A young company is building a remotely controlled bomb disposal robot with a gripper arm for regional police squads. Officers now walk up to suspect packages. The robot must go instead, show the operator what is there by day or night, and lift the package from the ground and carry it away. Three squads are waiting for the first units, so long tooling times would hurt. After that the company expects 25 a year.

The robot works outdoors in rain and grit. If the radio fails, it must work over a cable. A lost link or a pressed stop button must stop every drive without dropping the load. The arm also carries a user-supplied accessory, about 1 kg, with a round body 30 mm in diameter and a 24 V, 2 A feed; its line of sight must clear the gripper.

The maker is a general engineering firm with machining, fabrication and finishing shops. Foundries, moulders, forges, extruders and electrical wholesalers are within reach.

| Need | Target or limit |
|---|---|
| Payload at full reach | 10 kg |
| Reach of the grip ahead of the vehicle | at least 700 mm |
| Gripper opening | at least 240 mm |
| Force at the fingertips | at least 180 N |
| Speed | at least 2.4 km/h |
| Turning | on the spot, dry paving, with payload |
| Ground clearance | at least 80 mm |
| Width | at most 780 mm |
| Length without the arm | at most 1,200 mm |
| Mass | at most 135 kg |
| Supply and running time | 24 V, 2 h |
| Cable | at least 45 m |
| Towed forward, drive locked | 800 N |
| Backed into a post | 740 N, controls untouched |
| Factory cost | at most €16,000 |

## Design

**Turning on dry paving**

The arm has to reach well ahead, so the vehicle needs a long base to stand on, yet it must turn on the spot. These two pull against each other. I allow 123 kg for the robot and 10 kg for the payload, 1,305 N in all, and a tyre friction of 0.7.

Four wheels with 711 mm between axles would all scrub sideways: 0.7 × 1,305 × 0.356 = 325 N m. Over a 602 mm track and a 165 mm wheel radius that is 89 N m a side. With a third axle in the middle, only two thirds of the weight scrubs, and the need falls to about 59 N m. A shorter four-wheeler would turn as easily, but would bring the front axle back towards the tipping point. Tracks would need special belts and idlers, which the cost aim doesn't favour. I choose six 330 mm pneumatic wheels, with each side driven as one.

Each side has a bought 24 V, 400 W motor with a 30:1 worm box and a brake. It gives 1.27 N m, so 1.27 × 30 × 0.7 × 30/13 = 61 N m at the wheels after a 13:30 chain stage, and 90 N m at peak. The wheels turn at 3,000/30 × 13/30 = 43 rpm, or 2.7 km/h. Six hub motors would save the chains but triple the motors and their wiring.

The chains run outside the hull. A 30-tooth sprocket is 64 mm in radius, and the axles lie only 28 mm above the floor plate, so it couldn't turn inside. Bare between hull and tyre, the chains could draw in a hand, so a folded 2 mm sheet guard covers them on each side from outside, from above and at both ends. It is bolted to the hull through four spacers, 4 mm outside the chains and 16 mm inside the tyres, and leaves a gap of 8 mm along the hull. The two guards weigh 2.5 kg with their bolts and spacers, which takes about 1 N m of the turning margin. They are open below, where stones fall out but a hand can still get in, and behind each middle tyre two slots 20 mm wide, for the nuts of the chain tensioners, can let a finger through to the chains: the isolator must be off before anyone reaches under the robot or behind a wheel, or takes a guard off. A warning is no guard, so a perforated floor under the chains and caps over the slots must still be designed; the model has neither yet. To tension the chains, that side's wheels and guard come off.

Each stub axle runs in a ball bearing behind a lip seal, in a boss on the hull wall, and in a flange bearing on an inner rail, about 70 mm further in. If the front pair carried everything, a wheel would load its axle with 652 N, 110 mm outside the outer bearing. That bearing then sees 652 × 181/71 = 1.7 kN before chain pull, and scrubbing sideways in a turn adds 0.7 × 652 × 165/71 = 1.1 kN. At peak torque the front axle's two chains pull with about 1.5 and 1.0 kN and add 1.5 × 90/71 + 1.0 × 112/71 = 3.5 kN, mainly rearwards. Together that is at most about 5 kN, against a static rating of about 6.5 kN.

**Ten kilograms at arm's length**

A turret would aim the arm, but the vehicle already turns on the spot, so I leave it out. The arm has two links, 762 and 941 mm long, on a shoulder near the tail.

With the forearm level, the elbow carries the payload at 1.06 m, the 10 kg forearm centred at about 0.33 m and the 3 kg claw at 1.0 m: 104 + 32 + 29, about 165 N m. The shoulder carries up to about 385 N m with the arm outstretched. A geared motor on the joint would need that torque at its output and a brake to hold it. A bought screw actuator holds by itself and costs less than a special gearbox.

The elbow's shortest lever is 70 mm, with the arm straight: 165/0.070 = 2.4 kN, against 3 kN rated. The shoulder is worst with its frame raised and the forearm level, when about 260 N m meets an 86 mm lever: 3.0 kN, against 4.5 kN.

The batteries go at the tail. At full reach, payload, forearm and claw tip the robot about the front axle with 163 N m. The two batteries hold it down with 21 × 9.81 × 0.72 = 148 N m, and the wheels add 91 N m, which makes 239 N m.

Frame and forearm are welded from S355 tube and plate. The boom is 32 mm square with a 2 mm wall, and it weighs only about 1.7 kg. Shoulder and elbow turn on 16 mm shafts in flanged bronze bushes, whose seats are reamed after welding.

**A grip that stays while the wrist turns**

I could put both jaw motors on the boom, one for each jaw. The grip would then depend on two motors keeping step whenever the wrist moves. Instead, one worm gearmotor on the boom turns the lower jaw, and a second rides on the lower jaw and closes the upper one. Each gives 35 N m, or 35/0.160 = 219 N at the tips. The worms hold with the power off. The wrist needs only about 14 N m for payload and claw.

The accessory's clamp stands 70 mm to the right of the boom's middle plane, so that its line passes outside the prongs, whose outer faces lie at 45 mm.

**Sheet, bar and tube for 25 a year**

Casting or moulding tools would delay the first units and spread over few robots. The hull, deck box and lids are therefore 5052 sheet, laser-cut, then folded or TIG-welded. The 3 mm floor weighs 2.7 kg; in steel it would be 7.9 kg. Floor, side walls and bonnet together would gain about 17 kg, which the mass limit doesn't allow. Threads sit in sawn 6061 bars welded inside the sheet, or in clinch nuts. The axle bosses are bored after welding, so that distortion doesn't reach the bearings. Guard rails are bent 16 × 2.5 mm steel tube.

**Water, current and the stop button**

The shoulder actuator must pass through the lid. Rubber kerbs and fringes surround its slot, and what still drips in falls between two ribs on the electronics tray to drain holes in the floor.

Two 12 V, 35 Ah batteries sit in a drawer at the rear. Stop button and link contact lie in series with the main contactor's coil, so either cuts every drive. Arm cables that go beyond the shoulder actuator leave through glands, follow the left leg and hang in loops at elbow and wrist. The accessory's lead follows the right leg. A 50 m cable winds on a hand reel with a slip ring, and an eye on the aerial mast keeps it off the wheels.

Hull and running gear are assembled first, then deck box, rails, chain guards, wheels and arm. Batteries, tray and front lid go in late because they come out first. A hatch reaches the tray's fuses with the lid on.

**Check against the brief**

- Payload: met by calculation on level ground, at the worst levers above and with the package's centre 120 mm from the wrist. Whether a smooth package slips in the claw is to be tested.
- Reach: met with the forearm level; the grip point lies 1,400 mm ahead of the middle axle, about 880 mm beyond the front. Met near the ground too: gripped 100 mm up, a package can lie about 772 mm ahead. With a boom 100 mm shorter it would be only about 660 mm: with the elbow 455 mm above the grip, the longer boom adds √(1,061² − 455²) − √(961² − 455²) = 112 mm, and so leaves room for flatter packages. It costs some 16 N m more at the elbow and about the front axle, where batteries and wheels together still hold the robot down.
- Opening: met, 268 mm between the tips.
- Fingertip force: met, 219 N.
- Speed: met, 2.7 km/h.
- Turning: 59 N m against 61 rated is thin, and chain losses and rolling drag aren't in the sum. How long the motors can give more, towards their 90 N m peak, is to be worked out; to be tested.
- Ground clearance: met, 98 mm under the chains and 134 mm under the hull.
- Width: met, 702 mm over the rails.
- Length: met, about 1,085 mm over rails and bolt heads.
- Mass: met on my sum by link, 70 + 26 + 12 + 10 + 3 + 2 = 123 kg; weigh the first unit.
- Supply: met, 24 V.
- Running time: to be tested. If 70% of 35 Ah is usable, 2 h allows 12 A on average, while both drives at rated torque draw 42 A.
- Cable: met, 50 m.
- Towing: the link is met at 214 MPa in S355; the bonnet's nut is to be pulled in a test.
- Backing into a post: met between the rail's bolts, at worst 740 × 336/4 = 62 N m or about 200 MPa, against 355 MPa for S355. Its outer face stands 25 mm beyond the switches. A hit outside the bolts may bend the rail at a drilled hole; to be tested.
- Stop, lost link, change from radio to cable, rain and grit: to be tested.
- Accessory: met for the 30 mm bore, the feed and the clear line.
- Cost: not costed, so the €16,000 isn't shown; a parts list with prices and shop hours has to be drawn up. Bought actuators, laser-cut sheet and the absence of tools serve it.

Weak spots remain. The camera and its 55 W lamp ride on the forearm's tail, and from there the boom hides the lower prongs and the grip. A claw closed unseen can knock or drop a live bomb, so a second camera with its own light must watch the prongs from near the wrist; its place and video switching have to be worked out. If the claw hooks something fixed, the frame's cross member may see about 315 MPa, an estimate still to be tested, and the boom can come near yield. The payload needs only 2.4 kN at the elbow's actuator and 3.0 kN at the shoulder's, so cut-outs below the present 4.5 and 5.5 kN, or thicker tube, must be settled before release. A square hit on an upper front corner of the guard rail may bend it; whether it needs a stay there has to be calculated.

**A hidden grip**

The need to show the operator what the claw is doing is missed: the model that follows doesn't have the second camera and its light yet. That holds up its release, because people could be hurt.

design.py (build123d, millimetres) builds the pieces and their assembly, and ends with product, the parts list, where each made piece names the folder of its shop programs. Its other words: bodies: what moves as one, the first standing still; joins: how the copies of a body hold; joints: a tree, each at 0 in the pose drawn; loops: pins that close a linkage; couples: gears, screws, belts and cables; rolls: how it runs on the floor; cables: drawn only; order: each copy with the way it comes from, and how far; show: about six seconds of the product at work; along: threaded on before the wire is fixed; bends: pressed aside as the other moves; yearly: how many are made in a year; spec: the ratings, loads, sizes and flows of such a product; drives: what moves each axis; tools: tool points with their payload. Part 1 of 5:

FILE: design.py
"""Six-wheeled bomb disposal robot with a two-link arm and a four-pronged claw. It faces -y; +x is its left."""

from functools import cache
from math import acos, atan2, ceil, cos, degrees, dist, hypot, radians, sin, tan

from build123d import *


# ---------------------------------------------------------------- sizes
CLEAR = {3: 3.2, 4: 4.5, 5: 5.5, 6: 6.6, 8: 9, 10: 11}  # clearance holes
CLINCH_HOLE = {4: 5.4, 5: 6.4, 6: 8.7}
PITCH = {4: 0.7, 5: 0.8, 6: 1, 8: 1.25, 10: 1.5, 12: 1.75}
END_THREAD, SHORT_THREAD = 17, 12  # depths of blind threads
LEAD_IN, VENT_D, VENT_AT = 0.5, 4, 60
THIN, SHEET, PLATE = 2, 3, 5
CSK_HEAD, CSK_SINK = 2.24, 0.1  # ISO 10642: head over thread, and how far it lies under the face

# Wheels and chains; places along an axle count from the robot's middle
TYRE_D, TYRE_W, TRACK = 330, 80, 602
RIM_D, BEAD_D, RIM_W, RIM_DISC = 198, 178, 72, 4
KNOBS, KNOB_H = 48, 6
CHAIN_PITCH, ROLLER_D, TOOTH_W = 12.7, 7.9, 7  # ANSI 40
AXLE_TEETH, MOTOR_TEETH = 30, 13
AXLE_SPAN, MOTOR_SPAN = 28, 15  # pitches in a straight run of chain
WHEELBASE = AXLE_SPAN * CHAIN_PITCH
AXLE_YS, AXLE_Z = (-WHEELBASE, 0, WHEELBASE), TYRE_D / 2
AXLE_D, COLLAR_D, AXLE_FILLET, AXLE_FLOAT = 20, 30, 1.5, 0.6
JOURNAL_D, RACE_D, SEAT_D, RACE_W = 25, 32, 47, 12  # ball bearing 6005
SEAL_W, SEAL_NIP = 6, 0.4  # DIN 3760
AXLE_BOSS_D, AXLE_BOSS_L, ABUTMENT_D = 60, RACE_W + 1 + SEAL_W, 42
SPROCKET_X, SPROCKET_L = 206, 22
HUB_X = SPROCKET_X + 3 * SPROCKET_L
HUB_STEPS, SPACER_STEPS = [(40, 16), (90, 12), (40, 18)], [(34, SPROCKET_L)]
RIM_X = HUB_X + HUB_STEPS[0][1] + HUB_STEPS[1][1]
HUB_END = RIM_X + HUB_STEPS[2][1]
WHEEL_PCD, HUB_WASHER_T = 70, 5  # four M8
KEY_W, KEY_L, KEY_DEPTH, KEYWAY_TO, KEY_XS = 6, 40, 3.5, 12.8, (231, 294)  # DIN 6885
BEARING_PITCH, BEARING_H, BEARING_EAR, AXLE_END_HOLE = 71, 20, 8, 30  # KFL004, flat-backed
MOTOR_CENTRES, MOTOR_RISE = 190.5, 24  # from the front axle
MOTOR_Y = -WHEELBASE + MOTOR_CENTRES * cos(radians(MOTOR_RISE))
MOTOR_Z = AXLE_Z + MOTOR_CENTRES * sin(radians(MOTOR_RISE))
GEARBOX_W, WORM_CENTRES, MOTOR_SHAFT_D, PINION_HUB = 74, 36, 18, 12
GEARBOX_HOLES = [(a, b) for a in (-28, 28) for b in (-28, 48)]  # clear of the chain's two runs
SHOE_D, SHOE_L, SHOE_BORE, SHOE_LIFT, SHOE_YS, SHOE_Z = 36, 47, 16, 48, (-94, 94), 201.5
SHOE_SLEEVE_D, SHOE_SLEEVE_L = SHOE_BORE - 0.15, SHOE_L + 0.4
CARRIER_T, CARRIER_PITCH = 8, 52
CARRIER_BOLTS = [(y + s * CARRIER_PITCH / 2, SHOE_Z) for y in SHOE_YS for s in (-1, 1)]
COWL_X, COWL_HALF, COWL_Z0, COWL_Z1, COWL_DEPTH, COWL_EYE_D = 243.4, 428, 100, 286, 50, 94  # chain guards: 4 outside the chains, with eyes that pass the wheel hubs
COWL_BOLTS = [(s * y, z) for y, z in ((178, AXLE_Z), (300, 268)) for s in (-1, 1)]

# Hull
HULL_HALF, NOSE_Y, TAIL_Y = 185, -429, 500
BELLY_Z, BROW_Z, DECK_Z, DECK_Y = 134, 254, 331, -256
WALL_X, FLOOR_Z, EDGE_Z = HULL_HALF - PLATE, BELLY_Z + SHEET, DECK_Z - SHEET
NOSE_BAR_T, STRIP_H, STRIP_Z = 12, 45, 136
HOLD_Y, REAR_WALL_Y = NOSE_Y + SHEET + NOSE_BAR_T, TAIL_Y - PLATE
STRIP_BOLTS = [(-164, 166), (164, 166)]
INNER_X, INNER_H = 110, 56  # outer face and height of the inner rails
CROSS_SIZE, CROSS_YS, DRAIN_YS = 40, (-90, 128), (-300, 40, 205)
DRAIN_D, DRAIN_XS = 6, [s * (INNER_X + WALL_X) / 2 for s in (-1, 0, 1)]  # one in each of the nine cells that inner rails and cross members shut off
LEDGE_W, LEDGE_H, LEDGE_Y0, LEDGE_Y1 = 20, 10, -250, 340
LEDGE_X = WALL_X - LEDGE_W / 2
BONNET_SCREW_YS = (-232, -30)
DOOR_HALF, DOOR_TOP, HEADER_HALF, HEADER_TOP = 103, 332, 120, 344
DOOR_SCREWS = [(x, z) for x in (-124, 124) for z in (155, 300)]
AXLE_X = INNER_X - AXLE_FLOAT  # the end washer leaves the two bearings unstrained
AXLE_STEPS = [(AXLE_D - 0.02, INNER_X + 40 - AXLE_X), (JOURNAL_D - 2, HULL_HALF - INNER_X - 41), (JOURNAL_D + 0.01, RACE_W + 1), (COLLAR_D, SPROCKET_X - HULL_HALF - RACE_W),
              (AXLE_D - 0.03, HUB_END - SPROCKET_X - 1), (9.4, 3.5), (12, 19)]

# Deck box
BOX_HALF, BOX_Y0, BOX_Y1, SKIRT_Z, BOX_TOP = HULL_HALF + THIN + SHEET, -10, TAIL_Y, 295, 452
BOX_SCREWS = [(y, 308) for y in (60, 200, 340)]
LID_LIP, LID_Z, CLEAT_L = 18, BOX_TOP + THIN, 30
LID_SPLIT, LID_GAP, LID_BAR_W, LID_BAR_T, GASKET_T = 367, 1, 32, 8, 3
CLEATS = [(x, y) for y, xs in ((BOX_Y0 + SHEET + LEDGE_W / 2, (-100, 100)), (BOX_Y1 - SHEET - LEDGE_W / 2, (-150, 150))) for x in xs]
FRONT_LID_SCREWS = CLEATS[:2] + [(x, LID_SPLIT - LID_BAR_W / 4) for x in (-90, 90)]
REAR_LID_SCREWS = CLEATS[2:] + [(x, LID_SPLIT + LID_BAR_W / 4) for x, _ in FRONT_LID_SCREWS[2:]]
BAR_SCREWS = FRONT_LID_SCREWS[2:] + REAR_LID_SCREWS[2:]
SLOT_Y0, SLOT_Y1, SLOT_W, FINGER_W = 150, LID_SPLIT - LID_GAP / 2, 48, 15  # way for the shoulder actuator
KERB_W, KERB_T, SEAT_BAR, REST_PAD_T = 20, 5, 6, 6
HATCH_XS, HATCH_YS, HATCH_RIM = (63, 187), (44, 330), 14  # over the fuses
HATCH_SCREWS = [(x, y) for x in (HATCH_XS[0] + HATCH_RIM / 2, HATCH_XS[1] - HATCH_RIM / 2) for y in (HATCH_YS[0] + HATCH_RIM, sum(HATCH_YS) / 2, HATCH_YS[1] - HATCH_RIM)]
HATCH_WAY = (HATCH_XS[0] + HATCH_RIM, HATCH_XS[1] - HATCH_RIM, HATCH_YS[0] + HATCH_RIM, HATCH_YS[1] - HATCH_RIM)
GLANDS = [(x, 470) for x in (118, 50, -100, 84)]
VIDEO_SOCKET = (119, 418)
PANEL_Z, PANEL_W, PANEL_H, PANEL_HOLE, PANEL_DEPTH = 395, 300, 74, 22.3, 40
PANEL_SCREWS = [(x, PANEL_Z + z) for x in (-141, 141) for z in (-26, 26)]
TETHER_X, CHARGE_X, KEY_X, ISOLATOR_X, STOP_X = -100, -55, -10, 40, 95
LEAD_CLIPS, CLIP_LOOP, CLIP_TAB = [(170, 400), (440, 400)], (10, 3), 1.5  # the reel's lead along the right side

# Guard rails
RAIL_D, RAIL_WALL, RAIL_BEND, RAIL_X, RAIL_Z, BUMPER_Z = 16, 2.5, 32, 343, 345, 163
TAB_T = RAIL_Z - RAIL_D / 2 - DECK_Z
BUMPER_Y = NOSE_Y - SHEET - RAIL_D / 2
FRONT_RAIL_Y, REAR_RAIL_Y = -75, 22
BUMPER_BOLT_XS, REAR_RAIL_BOLT_XS = (-93, -31, 31, 93), (-168, 168)
FRONT_HALF = [(LEDGE_X - 15, FRONT_RAIL_Y, RAIL_Z), (RAIL_X, FRONT_RAIL_Y, RAIL_Z), (RAIL_X, -488, RAIL_Z), (270, -518, RAIL_Z), (124, BUMPER_Y, BUMPER_Z)]
TAIL_RAIL_Y, TAIL_RAIL_Z, SPACER_D, SPACER_BORE = 550, 365, 16, 7  # the rail stands 25 behind the switches, and the battery drawer passes under it
RAIL_SPACER_L, TOW_SPACER_L = TAIL_RAIL_Y - RAIL_D / 2 - BOX_Y1, SHEET + RAIL_D
REAR_HALF = [(BOX_HALF + TAB_T, REAR_RAIL_Y, RAIL_Z), (RAIL_X, REAR_RAIL_Y, RAIL_Z), (RAIL_X, BOX_Y1, RAIL_Z), (200, TAIL_RAIL_Y, TAIL_RAIL_Z)]
FRONT_RAIL, REAR_RAIL = (half + [(-x, y, z) for x, y, z in half[::-1]] for half in (FRONT_HALF, REAR_HALF))
TAB_PITCH, TOW_LINK_L, TOW_LINK_T = 40, 77, 6
TOW_TOP = BUMPER_Z + TOW_LINK_L
TAB_SCREWS = [(REAR_RAIL_Y + s * TAB_PITCH / 2, RAIL_Z) for s in (-1, 1)]
DECK_BOLT_YS = [FRONT_RAIL_Y + s * TAB_PITCH / 2 for s in (-1, 1)]

# Batteries and electrics
BATTERY_L, BATTERY_W, BATTERY_H, POLE, POLE_D, POLE_H = 195, 130, 165, (75, -44), 14, 8
RUNNER_W, RUNNER_L, RUNNER_T, RUNNER_X, TONGUE_W = 25, 260, 2, 72, 34
BATTERY_Z = FLOOR_Z + RUNNER_T + THIN
BATTERY_TOP = BATTERY_Z + BATTERY_H
PAD_W, PAD_L, PAD_T, PAD_X, PAD_Z = 14, 100, 10, 82, 235
PACK_Y1 = TAIL_Y - 0.7 * PAD_T  # the door's foam is squeezed by 30%, and leaves an air gap behind the batteries
PACK_Y0 = PACK_Y1 - 2 * BATTERY_W
BATTERY_YS = (PACK_Y0 + BATTERY_W / 2, PACK_Y1 - BATTERY_W / 2)
WEBBING_W, WEBBING_T, BOOT_L, LUG_H = 38, 1.2, 26, 5
BOOT_TURNS = {(0, 1): 90, (0, -1): 90, (1, 1): 170, (1, -1): -25}  # by battery and side; plus is on the left
LINK_FUSE_AT, LINK_FUSE_L = (POLE[0], 314, BATTERY_TOP), 44
PACK_PLUG_AT, PACK_PLUG, PACK_PLUG_SCREWS = (0, TAIL_Y, 319), (44, 36, 16), (-34, -18)
GRIP_Z, GRIP_PITCH = 200, 128
DRAWER_OUT, STAY_X, STAY_Z, STAY_H, STAY_HOOK = 80, -118, 240, 20, 8  # the drawer would overbalance at 135 out
STAY_SCREWS = [(x, STAY_Z) for x in (-95, -68)]
GUARD_X, GUARD_Y0, GUARD_H, TRAY_RIM = 42, 120, 95, 18
MOUNT_H, MOUNT_YS = 15, (22, 308)
BEARER_Y, BEARER_W, BEARER_H = 329, 30, 20  # the angle's back, and its legs
TRAY_Z, TRAY_HALF, TRAY_Y0, TRAY_Y1 = EDGE_Z + MOUNT_H + THIN, 179, 8, 320
SHELF_Z, TRAY_RELIEF = TRAY_Z + THIN, 10
BEARER_SCREWS = [(s * (GUARD_X + 12), TRAY_Y1 - 7) for s in (-1, 1)]
MAIN_LEAD_D, MAIN_CLIPS = 6, [(x, TRAY_Z + 9) for x in (75, -120)]
GROMMET_HOLE, LEAD_HOLE_Y, MOTOR_X = 16, 26, WALL_X - PLATE - GEARBOX_W / 2
BOARD_AT, BOARD_W, BOARD_L, BOARD_T, STANDOFF_H = (108, 140), 120, 170, 1.6, 10
BOARD_HOLES = [(x, y) for x in (-55, 55) for y in (-80, 0, 80)]
BOARD_SOCKETS = {"supply": (-50, 58), "commands": (-50, -30)} | {name: (44, 66 - 28 * k) for k, name in enumerate(("shoulder", "elbow", "wrist", "jaw", "accessory", "lamp"))}
# Bought units on the tray: x, y, width, length, height; two M4 from below
UNITS = {"Contactor": (80, 272, 50, 60, 55), "Fuse holder": (130, 267, 26, 70, 26), "Fuse block": (162, 262, 28, 70, 26), "Drive controller": (-104, 257, 110, 90, 40),
         "Receiver": (-108, 165, 110, 70, 35), "Video transmitter": (-138, 82, 54, 60, 25), "Regulator": (-76, 82, 50, 60, 25), "Diplexer": (-92, 32, 60, 36, 20)}

# Arm. In a link's own frame x runs along it, y is its upper side and z points to the robot's right
SHOULDER_Y, SHOULDER_Z, SHOULDER_ANGLE, FRAME_L = 417, 495, 24.5, 762
ELBOW_ANGLE, WRIST_AT = -65, (941, 17)
SHOULDER_RANGE, ELBOW_RANGE, WRIST_RANGE, JAW_RANGE = [-20, 40], [-15, 65], [-35, 55], [-120, 25]
TOWER_T, TOWER_BOLTS = 6, [(SHOULDER_Y + y, z) for y in (-40, 40) for z in (245, 283)]
PIVOT_D, SHAFT_D, BUSH_D, BUSH_FLANGE, BUSH_SEAT, BUSH_PRESS = 16, 15.95, 20, 3, 22, 0.05
BUSH_BORE = PIVOT_D + BUSH_PRESS  # closes to size as the bush is pressed in
BUSH_STEPS = [(26, BUSH_FLANGE), (BUSH_D + BUSH_PRESS, 18)]
LEG_SIZE, BOOM_SIZE, TIE_SIZE, TUBE_WALL, LEG_X, LEG_END = 25, 32, 20, 2, 127, 16
SHOULDER_TUBE_L, SHOULDER_TUBE_WALL, BOSS_STEPS = 333, 3, [(44, 4), (25.8, 20)]
SHOULDER_SHAFT_L, ELBOW_SHAFT_L = 2 * WALL_X, 2 * LEG_X + LEG_SIZE
RUNG_AT, RUNG_L = 410, 2 * LEG_X - LEG_SIZE  # set back from the swing of the elbow's motor
RUNG_WALL = 3  # the elbow's actuator and the tie both bear on its middle
POST_FOOT, POST_ANGLE, POST_L, POST_PIN = (0, BOOM_SIZE / 2), 55, 358, (240, -64)
TIE_FOOT, TIE_ANGLE = (RUNG_AT, LEG_SIZE / 2), 127
TIE_L = ((TIE_FOOT[0] - POST_FOOT[0]) * sin(radians(POST_ANGLE)) - (TIE_FOOT[1] - POST_FOOT[1]) * cos(radians(POST_ANGLE)) - LEG_SIZE / 2) / sin(radians(TIE_ANGLE - POST_ANGLE))
POST_MITRES, TIE_MITRES = (POST_ANGLE - 90, 0), (TIE_ANGLE - 90, TIE_ANGLE - POST_ANGLE - 90)
FOOT_PIN = (CROSS_YS[1], 250)
RUNG_PIN, EAR_PIN = (400, -34), (155, -86)  # the first lies behind the worm case
WORM_CASE_XS, WORM_X, WORM_Z = (20, 64), 42, 22  # the worm passes to the right of its wheel, which lies between the screw's two thrust bearings
ELBOW_STROKE, ELBOW_GUIDE, ELBOW_NECK, ELBOW_RAM_D = 200, 48, 18, 31  # guide: nut and bush at full stroke; neck: from the ram's tube to its pin
ELBOW_RAM_L, ELBOW_NOSE = ELBOW_STROKE + ELBOW_GUIDE + ELBOW_NECK, WORM_CASE_XS[1] + ELBOW_STROKE + ELBOW_GUIDE
PIN_D, PIN_HEAD, PIN_TIP, PIN_PLAY = 12, 3, 3, 0.4
CLIP_T, GROOVE_D, GROOVE_W = 1.2, 10, 1.25  # DIN 6799
NARROW_FORK, WIDE_FORK = LEG_SIZE + 2 * PLATE, BOOM_SIZE + 2 * PLATE
ELBOW_TUBE_D, ELBOW_TUBE_L = 25, 222
BOOM_Y, BOOM_X0, BOOM_X1 = (ELBOW_TUBE_D + BOOM_SIZE) / 2, -88, 844
BOOM_CAP_T, TANG_W = 6, 20
SLEEVE_D, SLEEVE_WALL, SLEEVE_HOLE = 10, 1.5, 10.2
BOOM_TOP, BOOM_UNDER = BOOM_Y + BOOM_SIZE / 2, BOOM_Y - BOOM_SIZE / 2
BRACE_T, BRACE_W, BRACE_Z, BRACE_BENDS, BRACE_L, BRACE_RISE = 6, 25, 102, (70, 430), 480, 3.6
LOOP_X, LOOP_WIRE, LOOP_R, LOOP_LEG = 502, 3, 6, 14
DUCT_XS, DUCT_WALL, DUCT_Z = (60, 340), 1.5, LEG_X + (LEG_SIZE + TIE_SIZE) / 2
JUNCTION_AT, JUNCTION_SIZE, STRAP_XS, STRAP_W = (432, 162), (108, 40, 44), (388, 476), 14

# Claw
TONGUE_T, JAW_MOTOR_ANGLE, WRIST_MOTOR_ANGLE, CAN_AT, CAN_D, CAN_END = 8, 164, 182, (13, 44), 54, 141
CASE_T, CASE_PCD, CASE_GAP, CLAW_SHAFT_D, CLAW_COLLAR_D = 18, 48, 2, 16, 22
WRIST_BUSH_STEPS = [(32, CASE_GAP - 0.2), (BUSH_D + BUSH_PRESS, 5.5)]
CAN_FACE, PLUG_OFF, PLUG_L, CASE_EAR = 48, 12, 20, (41, -22)
PRONG_T, PRONG_R, PRONG_L, LOWER_Z, UPPER_Z = 6, 39, 160, 31, 39  # z: the inner faces
UPPER_ANGLE, LOWER_ANGLE = 34.5, -54.5
BRIDGE_D, UPPER_BRIDGE, LOWER_BRIDGE = 20, (58, 34), (84, 52)
JAW_HUB_STEPS, JAW_HUB_PCD = [(28, 4), (54, 4), (25.9, 7)], 42
JAW_HUB_L = sum(length for _, length in JAW_HUB_STEPS)
HUBS_MEET = (LOWER_Z + PRONG_T + UPPER_Z) / 2
CLAW_END = HUBS_MEET + JAW_HUB_L + 0.3
CASE_RING_D, CASE_RING_T, CASE_RING_BORE = 64, LOWER_Z - TONGUE_T / 2 - CASE_GAP - CASE_T, 26
JAW_KEY_W, JAW_KEY_L, JAW_KEY_DEPTH, JAW_KEYWAY_TO = 5, 14, 3, 10.3  # DIN 6885 B

# Camera, lamp and accessory
CAMERA_PIVOT, CAMERA_L, CAMERA_H, CAMERA_W, CAMERA_PLUG_L = (-63, 103), 155, 100, 124, 44
BRACKET_BOLTS, LAMP_SCREWS, PLUG_AT = (-11, 11), [(-63, -14), (-63, 14)], (38, -33)  # plug and lead pass behind the elbow tube
LAMP_W, LAMP_H, LAMP_FACE, LAMP_RISE, BULB_DEPTH, LENS_D = 190, 90, 16, 55, 56, 48
CLAMP_X, CLAMP_L, CLAMP_RISE, CLAMP_R, CLAMP_EAR, CLAMP_SLIT, ACCESSORY_D = 262, 60, 38, 19, (32, 12), 2, 30
CLAMP_PITCH, CLAMP_FILLET, PINCH_AT, ACCESSORY_TAIL = 32, 9, 25, 98
CLAMP_Z, CLAMP_PLATE_T, CLAMP_PLATE_XS = 70, 6, (280, 449)  # the accessory's line passes outside the right prongs, whatever wrist and jaw do

# Reel and mast
REEL_Y, REEL_Z, REEL_D, REEL_W, DRUM_D, DRUM_PCD, CRANK_R, CRANK_ANGLE = 18, 488, 220, 44, 70, 56, 100, 60
REEL_BRACKET_W, REEL_BOLTS = 36, [(-154, REEL_Y), (-132, REEL_Y)]
SOCKET_WAY_D, SOCKET_WAY_AT = 16, (-LEDGE_X, MOUNT_YS[0])  # through the reel's cleat to a nut of the tray
SPINDLE_D, SPINDLE_COLLAR, WAVE_H = 12, 24, 4
SLIP_BORE, SLIP_D, SLIP_SCREW_Z, SLIP_PIN_R, TETHER_D = 20, 42, -17, 17, 4
ANCHOR_R = DRUM_PCD / 2 + CLIP_LOOP[0]
SPINDLE_STEPS = [(10, 15), (7.7, 3), (SLIP_BORE - 0.05, SPINDLE_COLLAR), (SPINDLE_D - 0.1, REEL_W + 2 * SHEET + WAVE_H)]
HANDLE_STEPS = [(12, 36)]
MAST_AT, MAST_LEAN, MAST_FOOT_H, MAST_D, MAST_L, MAST_THREAD = (214, 365, 430), 3.7, 160, 8, 470, 10
MAST_SCREWS = [(MAST_AT[1] + s * 14, 392) for s in (-1, 1)]
CAP_STEPS, EYE_AT, EYE_D, EYE_R, EYE_STEM, EYE_DROP, EYE_THREAD = [(16, 26)], 21, 4, 9, (14, 34), 40, 8
EYE_WRAP, EYE_PITCH, BALL_Z, BALL_R = 420, 10, 48, 12
INSULATOR_T, INSULATOR_HOLE, MAST_STUD = 3, 15, 25


# ---------------------------------------------------------------- features
def polar(r, angle, centre=(0, 0)):
    return centre[0] + r * cos(radians(angle)), centre[1] + r * sin(radians(angle))


def ring_of(count, diameter, start=0):
    return [polar(diameter / 2, start + 360 * k / count) for k in range(count)]


def holes(diameter, points):
    """Round holes in the open sketch."""
    with Locations(*points):
        Circle(diameter / 2, mode=Mode.SUBTRACT)


def panel(x0, x1, y0, y1, radius=0, mode=Mode.ADD):
    """A rectangle in the open sketch, by its edges."""
    with Locations(((x0 + x1) / 2, (y0 + y1) / 2)):
        if radius:
            RectangleRounded(x1 - x0, y1 - y0, radius, mode=mode)
        else:
            Rectangle(x1 - x0, y1 - y0, mode=mode)


def lobed(*lobes):
    """The outline drawn taut round circles (x, y, radius), taken counter-clockwise; radius 0 is a corner."""
    pairs = list(zip(lobes, lobes[1:] + lobes[:1]))
    normals = [degrees(atan2(b[1] - a[1], b[0] - a[0]) - acos((a[2] - b[2]) / dist(a[:2], b[:2]))) for a, b in pairs]
    with BuildSketch(mode=Mode.PRIVATE) as shape:
        with BuildLine():
            for (a, b), before, after in zip(pairs, normals[-1:] + normals, normals):
                if a[2]:
                    CenterArc(a[:2], a[2], before, (after - before) % 360)
                Line(polar(a[2], after, a), polar(b[2], after, b))
        make_face()
    return shape.sketch


def folded(plane, corners, thickness, radius=None):
    """The section of a bent sheet, from the corners of its middle line; the inside radius is one thickness unless given."""
    with BuildSketch(plane, mode=Mode.PRIVATE) as shape:
        with BuildLine():
            FilletPolyline(*corners, radius=(radius or thickness) + thickness / 2)
        trace(line_width=thickness)
    return shape.sketch


def rod(diameter, start, end, mode=Mode.ADD):
    way = Vector(end) - Vector(start)
    with Locations(Plane(start, z_dir=way)):
        Cylinder(diameter / 2, way.length, align=(Align.CENTER, Align.CENTER, Align.MIN), mode=mode)


def bore(diameter, start, end):
    rod(diameter, start, end, Mode.SUBTRACT)


def tapped(thread, mouth, way, depth):
    """A blind thread, with the tap drill's hole two pitches deeper."""
    bore(thread, mouth, Vector(mouth) + Vector(way) * depth)
    bore(thread - PITCH[thread], mouth, Vector(mouth) + Vector(way) * (depth + 2 * PITCH[thread]))


def countersunk(thread, mouth, way, depth):
    """A clearance hole for a countersunk screw."""
    with Locations(Plane(mouth, z_dir=-Vector(way))):
        CounterSinkHole(CLEAR[thread] / 2, CSK_HEAD * thread / 2 + CSK_SINK, depth, 90)


def block(x0, x1, y0, y1, z0, z1, radius=0, mode=Mode.ADD):
    with BuildSketch(Plane.XY.offset(z0), mode=Mode.PRIVATE) as base:
        panel(x0, x1, y0, y1, radius)
    extrude(base.sketch, z1 - z0, mode=mode)


def hexagon(across_flats, z0, z1, mode=Mode.ADD):
    with BuildSketch(Plane.XY.offset(z0), mode=Mode.PRIVATE) as base:
        RegularPolygon(across_flats / 2, 6, major_radius=False)
    extrude(base.sketch, z1 - z0, mode=mode)


def spun(*points, mode=Mode.ADD):
    """A profile of (radius, z) points, revolved about z."""
    with BuildSketch(Plane.XZ, mode=Mode.PRIVATE) as half:
        Polygon(*points, align=None)
    revolve(half.sketch, Axis.Z, mode=mode)


def step_profile(steps):
    """(radius, z) along steps of (diameter, length), with a lead-in on each outer corner."""
    points, z = [], 0
    for (before, _), (d, length), (after, _) in zip([(0, 0)] + steps, steps, steps[1:] + [(0, 0)]):
        points += [(d / 2 - LEAD_IN, z), (d / 2, z + LEAD_IN)] if d > before else [(d / 2, z)]
        z += length
        points += [(d / 2, z - LEAD_IN), (d / 2 - LEAD_IN, z)] if d > after else [(d / 2, z)]
    return points


def turned(steps, hole=0):
    """A stepped round piece from z = 0, with a chamfered bore."""
    outside = step_profile(steps)
    top, r = outside[-1][1], hole / 2
    inside = [(r + LEAD_IN, top), (r, top - LEAD_IN), (r, LEAD_IN), (r + LEAD_IN, 0)] if hole else [(0, top), (0, 0)]
    spun(*outside, *inside)


def square_tube(size, wall, start, end, mitres=(0, 0)):
    """Square tube along x, its ends mitred in the x-y plane."""
    with BuildSketch(Plane.YZ.offset(start - size), mode=Mode.PRIVATE) as section:
        RectangleRounded(size, size, wall + 1)
        RectangleRounded(size - 2 * wall, size - 2 * wall, 1, mode=Mode.SUBTRACT)
    extrude(section.sketch, end - start + 2 * size)
    a, b = (size * tan(radians(m)) for m in mitres)
    with BuildSketch(mode=Mode.PRIVATE) as cuts:
        Polygon((start - a, -size), (end - b, -size), (end + b, size), (start + a, size), align=None)
    extrude(cuts.sketch, size, both=True, mode=Mode.INTERSECT)


def keyseat(floor, z, length, width):
    """A closed keyseat on the +x side of a shaft that lies along z."""
    with BuildSketch(Plane.YZ.offset(floor), mode=Mode.PRIVATE) as seat:
        with Locations((0, z)):
            SlotOverall(length, width, rotation=90)
    extrude(seat.sketch, 2 * width, mode=Mode.SUBTRACT)


def keyway(width, reach, z0, z1):
    block(0, reach, -width / 2, width / 2, z0, z1, mode=Mode.SUBTRACT)


# ---------------------------------------------------------------- hull
def make_hull_side():
    slope = atan2(DECK_Z - BROW_Z, DECK_Y - NOSE_Y)
    brow = (NOSE_Y + SHEET, BROW_Z - SHEET * tan((radians(90) - slope) / 2))
    crest = (DECK_Y + SHEET * tan(slope / 2), EDGE_Z)
    with BuildPart() as side:
        with BuildSketch() as flat:
            Polygon((NOSE_Y + SHEET, BELLY_Z), (TAIL_Y, BELLY_Z), (TAIL_Y, EDGE_Z), crest, brow, align=None)
            fillet([v for v in flat.vertices() if v.X < 0 and v.Y > AXLE_Z], 5)
            holes(ABUTMENT_D, [(y, AXLE_Z) for y in AXLE_YS])
            holes(CLEAR[8], TOWER_BOLTS)
            holes(CLINCH_HOLE[6], CARRIER_BOLTS + COWL_BOLTS)
            holes(CLINCH_HOLE[5], BOX_SCREWS)
            with Locations((MOTOR_Y, MOTOR_Z)):  # slots that tension the motor's chain
                SlotCenterToCenter(8, 24, rotation=MOTOR_RISE, mode=Mode.SUBTRACT)
                with Locations(*GEARBOX_HOLES):
                    SlotCenterToCenter(8, CLEAR[6], rotation=MOTOR_RISE, mode=Mode.SUBTRACT)
        extrude(amount=PLATE)
    return side.part


def make_axle_boss():
    """Welded to the hull's side, then bored H7 square to the inner rail; bearing and seal share the bore."""
    bore_r, lead = SEAT_D / 2, LEAD_IN
    with BuildPart() as boss:
        spun((bore_r, 0), (AXLE_BOSS_D / 2, 0), (AXLE_BOSS_D / 2, AXLE_BOSS_L), (bore_r + lead, AXLE_BOSS_L), (bore_r, AXLE_BOSS_L - lead))
    return boss.part


def make_hull_floor():
    with BuildPart() as floor:
        with BuildSketch():
            panel(-WALL_X, WALL_X, NOSE_Y + SHEET, TAIL_Y)
            holes(DRAIN_D, [(x, y) for x in DRAIN_XS for y in DRAIN_YS])
        extrude(amount=SHEET)
    return floor.part


def stay_slot():
    """In the open sketch: the way for the drawer's stay, high enough for its hook."""
    panel(STAY_X - SHEET, STAY_X + 1.5 * SHEET, STAY_Z - STAY_H / 2 - 1, STAY_Z + STAY_H / 2 + STAY_HOOK + 2, 1, Mode.SUBTRACT)


def make_rear_wall():
    with BuildPart() as wall:
        with BuildSketch():
            panel(-WALL_X, WALL_X, FLOOR_Z, EDGE_Z)
            panel(-HEADER_HALF, HEADER_HALF, EDGE_Z - 10, HEADER_TOP, 4)
            panel(-DOOR_HALF, DOOR_HALF, 0, DOOR_TOP, 4, Mode.SUBTRACT)  # the batteries slide out here
            holes(CLINCH_HOLE[5], DOOR_SCREWS)
            stay_slot()
        extrude(amount=PLATE)
    return wall.part


def make_battery_door():
    """The front of the battery drawer. Air comes in low behind the batteries and leaves above them, 6.9 cm2 each way."""
    with BuildPart() as door:
        with BuildSketch():
            panel(-136, 136, BELLY_Z, HEADER_TOP + 8, 6)
            holes(CLEAR[5], DOOR_SCREWS + [(s * GRIP_PITCH / 2, GRIP_Z) for s in (-1, 1)])
            holes(CLEAR[4], [(x, PACK_PLUG_AT[2]) for x in PACK_PLUG_SCREWS])
            holes(CLINCH_HOLE[5], STAY_SCREWS)
            stay_slot()
            for pitch, z in ((96, BATTERY_Z + 22), (154, PACK_PLUG_AT[2])):  # vents
                with Locations((0, z)), GridLocations(pitch, 12, 2, 2):
                    SlotOverall(44, 4, mode=Mode.SUBTRACT)
        extrude(amount=SHEET)
    return door.part


def make_inner_rail():
    with BuildPart() as rail:
        with BuildSketch():
            panel(HOLD_Y, REAR_WALL_Y, FLOOR_Z, FLOOR_Z + INNER_H)
            holes(AXLE_END_HOLE, [(y, AXLE_Z) for y in AXLE_YS])
            holes(CLEAR[8], [(y + s * BEARING_PITCH / 2, AXLE_Z) for y in AXLE_YS for s in (-1, 1)])
            with Locations(*[(y, FLOOR_Z) for y in CROSS_YS]):
                Rectangle(CROSS_SIZE + 0.2, 2 * CROSS_SIZE + 0.2, mode=Mode.SUBTRACT)
        extrude(amount=PLATE)
    return rail.part


def make_cross_member():
    with BuildPart() as member:
        square_tube(CROSS_SIZE, SHEET, -WALL_X, WALL_X)
        bore(VENT_D, (VENT_AT, 0, 0), (VENT_AT, 0, CROSS_SIZE))  # vent
    return member.part


NOSE_BAR_TAPS = [(x, z, 8) for x, z in STRIP_BOLTS] + [(x, BUMPER_Z, 6) for x in (0, *BUMPER_BOLT_XS)]
LEDGE_TAPS = [(y, 5) for y in BONNET_SCREW_YS] + [(y, 6) for y in (*DECK_BOLT_YS, *MOUNT_YS)]


def make_nose_bar():
    with BuildPart() as bar:
        with BuildSketch():
            panel(-WALL_X, WALL_X, FLOOR_Z, FLOOR_Z + STRIP_H)
            for x, z, thread in NOSE_BAR_TAPS:
                holes(thread, [(x, z)])
        extrude(amount=NOSE_BAR_T)
    return bar.part


def make_ledge():
    with BuildPart() as ledge:
        with BuildSketch():
            panel(-LEDGE_W / 2, LEDGE_W / 2, LEDGE_Y0, LEDGE_Y1)
            for y, thread in LEDGE_TAPS:
                holes(thread, [(0, y)])
        extrude(amount=LEDGE_H)
    return ledge.part


def make_foot_lug():
    y, top = FOOT_PIN[0], FLOOR_Z + CROSS_SIZE
    with BuildPart() as lug:
        with BuildSketch():
            add(lobed((y - 45, FLOOR_Z, 0), (y + 45, FLOOR_Z, 0), (*FOOT_PIN, 18)))
            panel(y - CROSS_SIZE / 2 - 0.1, y + CROSS_SIZE / 2 + 0.1, 0, top + 0.1, mode=Mode.SUBTRACT)
            holes(PIN_D, [FOOT_PIN])
        extrude(amount=PLATE)
    return lug.part


def make_bonnet(drilled=True):
    slope, half = atan2(DECK_Z - BROW_Z, DECK_Y - NOSE_Y), SHEET / 2
    line = [(NOSE_Y + half, STRIP_Z), (NOSE_Y + half, BROW_Z - half * tan((radians(90) - slope) / 2)),
            (DECK_Y + half * tan(slope / 2), DECK_Z - half), (BOX_Y0 + SHEET, DECK_Z - half)]
    with BuildPart() as bonnet:
        extrude(folded(Plane.YZ, line, SHEET, 4), HULL_HALF, both=True)
        for x, z, thread in NOSE_BAR_TAPS:
            bore(CLEAR[thread], (x, NOSE_Y, z), (x, NOSE_Y + SHEET, z))
        for x in (-LEDGE_X, LEDGE_X):
            for y, thread in LEDGE_TAPS[:4]:
                bore(CLEAR[thread], (x, y, EDGE_Z), (x, y, DECK_Z))
        if drilled:
            bore(CLINCH_HOLE[6], (0, NOSE_Y, TOW_TOP), (0, NOSE_Y + SHEET, TOW_TOP))
    return bonnet.part


def make_nose_strip():
    with BuildPart() as strip:
        with BuildSketch():
            panel(-HULL_HALF, HULL_HALF, STRIP_Z, STRIP_Z + STRIP_H, 2)
            for x, z, thread in NOSE_BAR_TAPS:
                holes(CLEAR[thread], [(x, z)])
        extrude(amount=SHEET)
    return strip.part


def make_tow_link():
    """An upright staple, bolted at both ends; a tow line goes round it."""
    with BuildPart() as link:
        with BuildSketch():
            panel(-6, 6, 0, TOW_LINK_L)
            with Locations((0, 0), (0, TOW_LINK_L)):
                Circle(10)
            holes(CLEAR[6], [(0, 0), (0, TOW_LINK_L)])
        extrude(amount=TOW_LINK_T)
    return link.part


def bent_tube(corners):
    with BuildLine(mode=Mode.PRIVATE) as path:
        FilletPolyline(*corners, radius=RAIL_BEND)
    with BuildSketch(Plane(corners[0], z_dir=Vector(corners[1]) - Vector(corners[0])), mode=Mode.PRIVATE) as section:
        Circle(RAIL_D / 2)
        Circle(RAIL_D / 2 - RAIL_WALL, mode=Mode.SUBTRACT)
    sweep(section.sketch, path.wire())


def make_front_rail():
    with BuildPart() as rail:
        bent_tube(FRONT_RAIL)
        for x in (0, *BUMPER_BOLT_XS):
            bore(CLEAR[6], (x, BUMPER_Y - RAIL_D, BUMPER_Z), (x, BUMPER_Y + RAIL_D, BUMPER_Z))
    return rail.part


def make_rear_rail():
    with BuildPart() as rail:
        bent_tube(REAR_RAIL)
        for x in REAR_RAIL_BOLT_XS:
            bore(CLEAR[6], (x, TAIL_RAIL_Y - RAIL_D, TAIL_RAIL_Z), (x, TAIL_RAIL_Y + RAIL_D, TAIL_RAIL_Z))
    return rail.part


def make_spacer(length):
    with BuildPart() as spacer:
        with BuildSketch():
            Circle(SPACER_D / 2)
            holes(SPACER_BORE, [(0, 0)])
        extrude(amount=length)
    return spacer.part


def make_rail_spacer():
    return make_spacer(RAIL_SPACER_L)


def make_tow_spacer():
    return make_spacer(TOW_SPACER_L)


def make_rail_tab():
    with BuildPart() as tab:
        with BuildSketch():
            RectangleRounded(TAB_PITCH + 20, 30, 6)
            holes(CLEAR[6], ring_of(2, TAB_PITCH))
        extrude(amount=TAB_T)
    return tab.part


# ---------------------------------------------------------------- deck box
def make_box_side(mast=False):
    with BuildPart() as side:
        with BuildSketch():
            panel(BOX_Y0, BOX_Y1, SKIRT_Z, BOX_TOP)
            holes(CLEAR[5], BOX_SCREWS)
            holes(CLINCH_HOLE[6], TAB_SCREWS)
            holes(CLINCH_HOLE[5], MAST_SCREWS if mast else LEAD_CLIPS)
        extrude(amount=SHEET)
    return side.part


def make_left_box_side():
    return make_box_side(mast=True)


def make_right_box_side():
    return make_box_side()


def make_box_front():
    with BuildPart() as front:
        with BuildSketch():
            panel(SHEET - BOX_HALF, BOX_HALF - SHEET, DECK_Z, BOX_TOP)
            holes(12.3, [VIDEO_SOCKET])
        extrude(amount=SHEET)
    return front.part


def make_box_rear():
    with BuildPart() as rear:
        with BuildSketch():
            panel(SHEET - BOX_HALF, BOX_HALF - SHEET, EDGE_Z, BOX_TOP)
            panel(-128, 128, PANEL_Z - 24, PANEL_Z + 24, 6, Mode.SUBTRACT)
            panel(-HEADER_HALF - 2, HEADER_HALF + 2, 0, HEADER_TOP + 1, 4, Mode.SUBTRACT)
            holes(CLINCH_HOLE[4], PANEL_SCREWS)
            holes(CLINCH_HOLE[6], [(x, TAIL_RAIL_Z) for x in REAR_RAIL_BOLT_XS])
        extrude(amount=SHEET)
    return rear.part


def make_box_seat():
    """Inside each skirt; it comes down square on the gasket."""
    with BuildPart() as seat:
        block(-SEAT_BAR / 2, SEAT_BAR / 2, BOX_Y0 + SHEET, BOX_Y1 - SHEET, 0, SEAT_BAR)
    return seat.part


def make_box_gasket():
    """Self-adhesive foam on the hull's top edge; the box's end walls land when it is squeezed by a third."""
    with BuildPart() as gasket:
        block(-PLATE / 2, PLATE / 2, BOX_Y0 + SHEET, BOX_Y1 - SHEET, 0, GASKET_T)
    return gasket.part


def make_lid_gasket():
    """Foam under the joint of the two lids; spacers in its holes stop the screws when it is squeezed by a third."""
    with BuildPart() as gasket:
        with BuildSketch():
            panel(SHEET - BOX_HALF, BOX_HALF - SHEET, LID_SPLIT - LID_BAR_W / 2, LID_SPLIT + LID_BAR_W / 2)
            holes(10, BAR_SCREWS)
        extrude(amount=GASKET_T)
    return gasket.part


def make_tower_collar():
    """Rubber that hugs a tower and covers its slot in the lid."""
    with BuildPart() as collar:
        with BuildSketch():
            RectangleRounded(TOWER_T + 16, 84, 4)
            Rectangle(TOWER_T, 56.4, mode=Mode.SUBTRACT)
        extrude(amount=THIN)
    return collar.part


def make_rear_panel():
    with BuildPart() as plate:
        with BuildSketch():
            panel(-PANEL_W / 2, PANEL_W / 2, PANEL_Z - PANEL_H / 2, PANEL_Z + PANEL_H / 2, 4)
            holes(CLEAR[4], PANEL_SCREWS)
            holes(PANEL_HOLE, [(x, PANEL_Z) for x in (TETHER_X, CHARGE_X, KEY_X, ISOLATOR_X, STOP_X)])  # IEC 60947 22 mm
        extrude(amount=THIN)
    return plate.part


def lid_pan(edge, wall):
    """A shallow pan from an open edge to an end wall of the box; its bends lie outside the walls, so that it sits flat on them."""
    toward, out, top, low = (1 if wall > edge else -1), THIN + THIN / 2, BOX_TOP + THIN / 2, LID_Z - LID_LIP
    x, lip, corner = BOX_HALF + out, wall + toward * out, wall - toward * THIN
    extrude(folded(Plane.YZ, [(lip, low), (lip, top), (edge, top)], THIN), BOX_HALF - THIN, both=True)
    extrude(folded(Plane.XZ.offset(-(edge + corner) / 2), [(-x, low), (-x, top), (x, top), (x, low)], THIN), abs(corner - edge) / 2, both=True)


def make_lid():
    """Over the tray, with a hatch for the fuses; slot, kerbs and flaps are open behind, so that it slides off the shoulder actuator."""
    with BuildPart() as lid:
        lid_pan(SLOT_Y1, BOX_Y0)
        with BuildSketch(Plane.XY.offset(BOX_TOP)):
            panel(-SLOT_W / 2, SLOT_W / 2, SLOT_Y0, BOX_Y1, 20)
            panel(*HATCH_WAY, 8)
            with Locations(*HATCH_SCREWS):
                Circle(CLINCH_HOLE[4] / 2)
            with Locations(*REEL_BOLTS):
                Circle(CLEAR[6] / 2)
            with Locations(*FRONT_LID_SCREWS):
                Circle(CLEAR[5] / 2)
        extrude(amount=THIN, mode=Mode.SUBTRACT)
    return lid.part


def make_fuse_hatch():
    """Opens over all the tray's fuses, while lid and reel stay on."""
    with BuildPart() as hatch:
        with BuildSketch():
            panel(*HATCH_XS, *HATCH_YS, 8)
            holes(CLEAR[4], HATCH_SCREWS)
        extrude(amount=THIN)
    return hatch.part


def make_hatch_gasket():
    """Foam; spacers in its holes stop the screws when it is squeezed by a third."""
    with BuildPart() as gasket:
        with BuildSketch():
            panel(*HATCH_XS, *HATCH_YS, 8)
            panel(*HATCH_WAY, 8, Mode.SUBTRACT)
            holes(8, HATCH_SCREWS)
        extrude(amount=GASKET_T)
    return gasket.part


def make_rear_lid():
    """Stays in place round the towers, with the arm's cables in its glands."""
    with BuildPart() as lid:
        lid_pan(SLOT_Y1 + LID_GAP, BOX_Y1)
        with BuildSketch(Plane.XY.offset(BOX_TOP)):
            with Locations(*[(s * (WALL_X - TOWER_T / 2), SHOULDER_Y) for s in (-1, 1)]):
                RectangleRounded(TOWER_T + 2, 68, 1)
            with Locations(*GLANDS):
                Circle(16.3 / 2)
            with Locations(*REAR_LID_SCREWS):
                Circle(CLEAR[5] / 2)
        extrude(amount=THIN, mode=Mode.SUBTRACT)
    return lid.part


def make_lid_bar():  # under the joint of the two lids
    with BuildPart() as bar:
        with BuildSketch():
            panel(SHEET - BOX_HALF, BOX_HALF - SHEET, LID_SPLIT - LID_BAR_W / 2, LID_SPLIT + LID_BAR_W / 2)
            holes(5, BAR_SCREWS)
        extrude(amount=LID_BAR_T)
    return bar.part


def make_reel_cleat():  # carries the reel's bolts into the box's corner
    with BuildPart() as cleat:
        with BuildSketch():
            panel(SHEET - BOX_HALF, REEL_BOLTS[1][0] + 10, BOX_Y0 + SHEET, BOX_Y0 + SHEET + 2 * LEDGE_W)
            holes(6, REEL_BOLTS)
            holes(SOCKET_WAY_D, [SOCKET_WAY_AT])
        extrude(amount=LEDGE_H)
    return cleat.part


def make_lid_cleat():
    with BuildPart() as cleat:
        with BuildSketch():
            Rectangle(CLEAT_L, LEDGE_W)
            holes(5, [(0, 0)])
        extrude(amount=LEDGE_H)
    return cleat.part


def make_slot_kerb():
    """Half of a rubber rim that keeps the water on the lid out of its slot; it is open behind."""
    with BuildPart() as kerb:
        with BuildSketch():
            panel(0, SLOT_W / 2 + KERB_W, SLOT_Y0 - KERB_W / 2, LID_SPLIT, 1)
            panel(-SLOT_W / 2, SLOT_W / 2, SLOT_Y0, BOX_Y1, 20, Mode.SUBTRACT)
        extrude(amount=KERB_T)
    return kerb.part


def make_slot_dam():
    """Stays on the rear lid, and closes the kerbs' mouth."""
    with BuildPart() as dam:
        with BuildSketch():
            panel(-SLOT_W / 2 - KERB_W, SLOT_W / 2 + KERB_W, LID_SPLIT, LID_SPLIT + KERB_W / 2, 1)
        extrude(amount=KERB_T)
    return dam.part


def make_slot_flap():
    """One of two rubber fringes that keep grit out of the lid's slot; the actuator folds their fingers aside one by one."""
    notch = FOOT_PIN[0] + (LID_Z + KERB_T + THIN / 2 - FOOT_PIN[1]) * tan(radians(SHOULDER_RAM_LEAN))
    with BuildPart() as flap:
        with BuildSketch():
            panel(0.5, SLOT_W / 2 + KERB_W, SLOT_Y0 - KERB_W / 2, SLOT_Y1, 3)
            with Locations((0, notch)):
                Circle(23, mode=Mode.SUBTRACT)
            with Locations(*[(0, notch + k * FINGER_W) for k in range(-3, 11)]):
                SlotOverall(SLOT_W + 12, THIN, mode=Mode.SUBTRACT)
        extrude(amount=THIN)
    return flap.part


def make_rest_pad():
    with BuildPart() as pad:
        with BuildSketch():
            RectangleRounded(56, 20, 3)
        extrude(amount=REST_PAD_T)
    return pad.part


# ---------------------------------------------------------------- running gear
def make_axle():
    with BuildPart() as axle:
        turned(AXLE_STEPS)
        shoulder = [e for e in axle.edges().filter_by(GeomType.CIRCLE) if abs(e.arc_center.Z + AXLE_X - SPROCKET_X) < 0.01]
        fillet(min(shoulder, key=lambda e: e.radius), AXLE_FILLET)
        for x in KEY_XS:
            keyseat(AXLE_D / 2 - KEY_DEPTH, x - AXLE_X, KEY_L, KEY_W)
        tapped(8, (0, 0, 0), (0, 0, 1), END_THREAD)
    return axle.part


def make_wheel_hub():
    length = HUB_END - HUB_X
    with BuildPart() as hub:
        turned(HUB_STEPS, AXLE_D)
        keyway(KEY_W, KEYWAY_TO, 0, length)
        for x, y in ring_of(4, WHEEL_PCD, 45):
            bore(8, (x, y, 0), (x, y, length))
    return hub.part


def make_axle_spacer():
    with BuildPart() as spacer:
        turned(SPACER_STEPS, AXLE_D)
        keyway(KEY_W, KEYWAY_TO, 0, SPROCKET_L)
    return spacer.part


def make_chain_shoe():
    """A roller under the upper run of a chain."""
    with BuildPart() as shoe:
        turned([(SHOE_D, SHOE_L)], SHOE_BORE)
    return shoe.part


def make_shoe_sleeve():
    """The roller's journal, clamped to the carrier by a through bolt."""
    with BuildPart() as sleeve:
        turned([(SHOE_SLEEVE_D, SHOE_SLEEVE_L)])
        bore(CLEAR[8], (0, 0, 0), (0, 0, SHOE_SLEEVE_L))
    return sleeve.part


def make_shoe_carrier():
    """Slides up the hull's side with its shoe, and so takes up 15 mm of chain: more than the half link that can then come out."""
    with BuildPart() as carrier:
        with BuildSketch():
            with Locations((0, -SHOE_LIFT / 2)):
                RectangleRounded(CARRIER_PITCH + 24, SHOE_LIFT + 24, 10)
                with GridLocations(CARRIER_PITCH, 0, 2, 1):
                    SlotCenterToCenter(SHOE_LIFT, CLEAR[6], rotation=90, mode=Mode.SUBTRACT)
        extrude(amount=CARRIER_T)
        countersunk(8, (0, 0, 0), (0, 0, 1), CARRIER_T)
    return carrier.part


def make_chain_guard():
    """A pan over one side's chains, open below for stones; it goes on over the hubs, before the wheels."""
    side, top, face, corner = COWL_HALF - THIN / 2, COWL_Z1 - THIN / 2, THIN / 2, COWL_Z1 - 2 * THIN
    with BuildPart() as guard:
        extrude(folded(Plane.YZ, [(top, -COWL_DEPTH), (top, face), (COWL_Z0, face)], THIN), COWL_HALF - 2 * THIN, both=True)
        extrude(folded(Plane.XZ.offset(-(COWL_Z0 + corner) / 2), [(-side, -COWL_DEPTH), (-side, face), (side, face), (side, -COWL_DEPTH)], THIN), (corner - COWL_Z0) / 2, both=True)
        with BuildSketch():
            with Locations(*[(y, AXLE_Z) for y in AXLE_YS]):
                Circle(COWL_EYE_D / 2)
            with Locations(*[(y, SHOE_Z + SHOE_LIFT / 2) for y in SHOE_YS]):  # way for the shoes' nuts
                SlotCenterToCenter(SHOE_LIFT, 20, rotation=90)
            with Locations(*COWL_BOLTS):
                Circle(CLEAR[6] / 2)
        extrude(amount=THIN, mode=Mode.SUBTRACT)
    return guard.part


def make_guard_spacer():
    return make_spacer(COWL_X - HULL_HALF)


def make_tyre():
    crown, half, bead = TYRE_D / 2 - KNOB_H, TYRE_W / 2, RIM_W / 2 - 3
    with BuildPart() as tyre:
        with BuildSketch(Plane.XZ) as section:
            with BuildLine():
                Polyline((BEAD_D / 2, 0), (BEAD_D / 2, bead), (RIM_D / 2, bead))
                ThreePointArc((RIM_D / 2, bead), (124, half), (146, half - 4))
                ThreePointArc((146, half - 4), (152.5, half - 9.5), (crown - 3, half - 18))
                RadiusArc((crown - 3, half - 18), (crown, 0), 82)
                mirror(about=Plane.XZ)
            make_face()
            with Locations((123, 0)):  # air
                Ellipse(29, half - 7, mode=Mode.SUBTRACT)
        revolve(section.sketch, Axis.Z)
        # Five staggered rows of knobs: place across, top radius, tilt, stagger
        rows = [(0, TYRE_D / 2 - 0.1, 0, 0)] + [(s * z, r, s * tilt, lag) for s in (-1, 1) for z, r, tilt, lag in ((16, 163, 11, 0.5), (32, 157, 32, 0))]
        with Locations(*[Rot(0, 0, 360 * (k + lag) / KNOBS) * Pos(r, 0, z) * Rot(0, -tilt, 0) for z, r, tilt, lag in rows for k in range(KNOBS)]):
            Box(KNOB_H + 2, 13, 12.5, align=(Align.MAX, Align.CENTER, Align.CENTER))
    return tyre.part

def make_rim():
    lip, bead, half, seat = RIM_D / 2, BEAD_D / 2, RIM_W / 2, RIM_X - TRACK / 2
    pilot = HUB_STEPS[2][0] / 2 + 0.1
    with BuildPart() as rim:
        with BuildSketch(Plane.XZ) as section:
            Polygon((pilot, seat), (52, seat), (72, seat + 8), (bead - 8, seat + 8), (bead - 3, 6 - half), (bead + 2, -half), (lip, -half), (lip, 3 - half), (bead, 3 - half),
                    (bead, half - 3), (lip, half - 3), (lip, half + 1), (bead + 1, half + 1), (bead - 3, half - 5), (bead - 4, 24), (bead - 11, 21), (bead - 13, seat + 12),
                    (71, seat + 12), (51, seat + RIM_DISC), (pilot, seat + RIM_DISC), align=None)
        revolve(section.sketch, Axis.Z)
        for x, y in ring_of(4, WHEEL_PCD, 45):
            bore(CLEAR[8], (x, y, seat), (x, y, seat + RIM_DISC))
        rod(8, (0, -74, seat + 10), (0, -66, 34))  # valve
    return rim.part


def pitch_radius(teeth):
    return CHAIN_PITCH / 2 / sin(radians(180 / teeth))


def toothed(teeth):
    """A sprocket's plate, with a gap on +x."""
    seat = ROLLER_D / 2 + 0.1
    with BuildSketch(mode=Mode.PRIVATE) as plate:
        Circle(pitch_radius(teeth) + 3.4)
        with PolarLocations(pitch_radius(teeth), teeth):
            add(lobed((0, 0, seat), (8, 0, seat + 3)), mode=Mode.SUBTRACT)
    return plate.sketch


def make_axle_sprocket():
    with BuildPart() as sprocket:
        extrude(toothed(AXLE_TEETH), TOOTH_W)
        rod(40, (0, 0, 0), (0, 0, SPROCKET_L))
        for x, y in ring_of(6, 74):
            bore(24, (x, y, 0), (x, y, TOOTH_W))
        bore(AXLE_D, (0, 0, 0), (0, 0, SPROCKET_L))
        spun((0, 0), (AXLE_D / 2 + AXLE_FILLET, 0), (AXLE_D / 2, AXLE_FILLET), (0, AXLE_FILLET), mode=Mode.SUBTRACT)
        keyway(KEY_W, KEYWAY_TO, 0, SPROCKET_L)
    return sprocket.part


def make_motor_sprocket():
    with BuildPart() as sprocket:
        extrude(toothed(MOTOR_TEETH), TOOTH_W)
        rod(36, (0, 0, -PINION_HUB), (0, 0, 0))
        bore(MOTOR_SHAFT_D, (0, 0, -PINION_HUB), (0, 0, TOOTH_W))
        keyway(KEY_W, MOTOR_SHAFT_D / 2 + 2.8, -PINION_HUB, TOOTH_W)
    return sprocket.part


def make_chain(first, second, span):
    """A closed roller chain: the rollers seated on two sprockets, and two straight runs of so many pitches."""
    def run(a, b):
        return [(a[0] + (b[0] - a[0]) * k / span, a[1] + (b[1] - a[1]) * k / span) for k in range(1, span)]

    rollers = first + run(first[-1], second[0]) + second + run(second[-1], first[0])
    links = [Pos((a[0] + b[0]) / 2, (a[1] + b[1]) / 2) * Rot(0, 0, degrees(atan2(b[1] - a[1], b[0] - a[0]))) for a, b in zip(rollers, rollers[1:] + rollers[:1])]
    with BuildPart() as chain:
        with BuildSketch(Plane.XY.offset(4), Plane.XY.offset(-7.5)):
            with Locations(*links):
                Rectangle(6, 8.5)
            with Locations(*rollers):
                Circle(6)
        extrude(amount=3.5)
        with Locations(*rollers):
            Cylinder(ROLLER_D / 2, 8)
    return chain.part


def make_axle_chain():
    r, step = pitch_radius(AXLE_TEETH), 360 / AXLE_TEETH
    seats = range(AXLE_TEETH // 2 + 1)
    return make_chain([polar(r, 90 + k * step) for k in seats], [polar(r, k * step - 90, (WHEELBASE, 0)) for k in seats], AXLE_SPAN)


def make_motor_chain():
    large = [polar(pitch_radius(AXLE_TEETH), 180 + (k + 0.5) * 360 / AXLE_TEETH) for k in range(-9, 9)]
    small = [polar(pitch_radius(MOTOR_TEETH), (k + 0.5) * 360 / MOTOR_TEETH, (MOTOR_CENTRES, 0)) for k in range(-4, 4)]
    return make_chain(large, small, MOTOR_SPAN)


def make_bearing_housing():
    with BuildPart() as housing:
        with BuildSketch():
            for s in (-1, 1):
                add(lobed((0, 0, 27), (s * BEARING_PITCH / 2, 0, 9.5)))
            holes(10, ring_of(2, BEARING_PITCH))
        extrude(amount=BEARING_EAR)
        rod(51, (0, 0, 0), (0, 0, BEARING_H - 1))
        bore(29.1, (0, 0, 0), (0, 0, BEARING_H))
    return housing.part


def make_bearing_ring():
    with BuildPart() as ring:
        spun((AXLE_D / 2, 0), (12.5, 0), (14.5, 1), (14.5, BEARING_H), (AXLE_D / 2, BEARING_H))
    return ring.part


def make_drive_motor():
    """Worm box with a mounting face on each side, motor and brake; z is the output axis."""
    half = GEARBOX_W / 2
    with BuildPart() as motor:
        block(-48, 48, -46, 70, -half, half, 14)
        rod(60, (48, WORM_CENTRES, 0), (60, WORM_CENTRES, 0))
        rod(76, (60, WORM_CENTRES, 0), (215, WORM_CENTRES, 0))
        rod(68, (215, WORM_CENTRES, 0), (255, WORM_CENTRES, 0))
        bore(22.1, (0, 0, -half), (0, 0, half))
        for x, y in GEARBOX_HOLES:
            for s in (-1, 1):
                bore(6, (x, y, s * half), (x, y, s * (half - 16)))
    return motor.part


def make_motor_plate():
    """Slides with the gearmotor and covers the slots in the hull's wall."""
    with BuildPart() as plate:
        with BuildSketch():
            panel(-41, 41, -39, 59, 10)
            holes(25, [(0, 0)])
            holes(CLEAR[6], GEARBOX_HOLES)
        extrude(amount=PLATE)
    return plate.part


def make_drive_shaft():  # supplied with its key
    shoulder, end = SPROCKET_X - PINION_HUB - MOTOR_X, SPROCKET_X + TOOTH_W - MOTOR_X - 0.2
    with BuildPart() as shaft:
        rod(22, (0, 0, -GEARBOX_W / 2), (0, 0, shoulder))
        rod(MOTOR_SHAFT_D - 0.02, (0, 0, shoulder), (0, 0, end))
        block(0, MOTOR_SHAFT_D / 2 + 2.5, -KEY_W / 2, KEY_W / 2, shoulder + 1, end - 1)
        bore(6, (0, 0, end), (0, 0, end - 18))
    return shaft.part


# ---------------------------------------------------------------- electrics
def make_battery():
    with BuildPart() as battery:
        block(-BATTERY_L / 2, BATTERY_L / 2, -BATTERY_W / 2, BATTERY_W / 2, 0, BATTERY_H, 6)
        for s in (-1, 1):
            rod(POLE_D, (s * POLE[0], POLE[1], BATTERY_H), (s * POLE[0], POLE[1], BATTERY_H + POLE_H))
    return battery.part


def make_battery_tray():
    """A drawer, welded to the door: lips at the sides, and two tapered tongues that go under the stops."""
    x, lip, front, half = BATTERY_L / 2 + 1.5 * THIN, 15, PACK_Y0 + 1, TONGUE_W / 2
    with BuildPart() as tray:
        extrude(folded(Plane.XZ.offset(-(front + TAIL_Y) / 2), [(-x, lip), (-x, THIN / 2), (x, THIN / 2), (x, lip)], THIN), (TAIL_Y - front) / 2, both=True)
        with BuildSketch():
            with Locations((-RUNNER_X, front), (RUNNER_X, front)):
                Polygon((-half, 0), (-half, -8), (6 - half, -22), (half - 6, -22), (half, -8), (half, 0), align=None)
        extrude(amount=THIN)
        block(-WEBBING_W / 2 - 2, WEBBING_W / 2 + 2, PACK_Y1, TAIL_Y + 5, 0, THIN, 1, Mode.SUBTRACT)  # way for the strap
    return tray.part


def make_battery_stop():
    """Stops the front battery, and holds a tongue of the drawer down."""
    half = INNER_X - PLATE - RUNNER_X
    with BuildPart() as stop:
        with BuildSketch():
            panel(-half, half, FLOOR_Z, FLOOR_Z + INNER_H)
            panel(-TONGUE_W / 2 - 0.5, TONGUE_W / 2 + 0.5, 0, BATTERY_Z + 0.8, mode=Mode.SUBTRACT)
        extrude(amount=SHEET)
    return stop.part


def make_drawer_stay():
    """Screwed on the door, through which it reaches; its hook meets the rear wall and stops the drawer. It is unscrewed and lifted out once the batteries are unplugged."""
    hook, foot, low, high = REAR_WALL_Y - DRAWER_OUT, TAIL_Y + 1.5 * SHEET, -STAY_H / 2, STAY_H / 2
    with BuildPart() as stay:
        extrude(folded(Plane.XY, [(STAY_X, hook - 16), (STAY_X, foot), (STAY_SCREWS[1][0] + 9, foot)], SHEET), STAY_H, both=True)
        with BuildSketch(Plane.YZ) as outline:
            Polygon((hook - 16, low - STAY_HOOK), (hook, low - STAY_HOOK), (hook, low), (foot + SHEET, low), (foot + SHEET, high), (hook - 16, high), align=None)
            fillet(outline.vertices().group_by(Axis.X)[0], 5)
        extrude(amount=HULL_HALF, both=True, mode=Mode.INTERSECT)
        for x, _ in STAY_SCREWS:
            bore(CLEAR[5], (x, TAIL_Y, 0), (x, foot + SHEET, 0))
    return stay.part
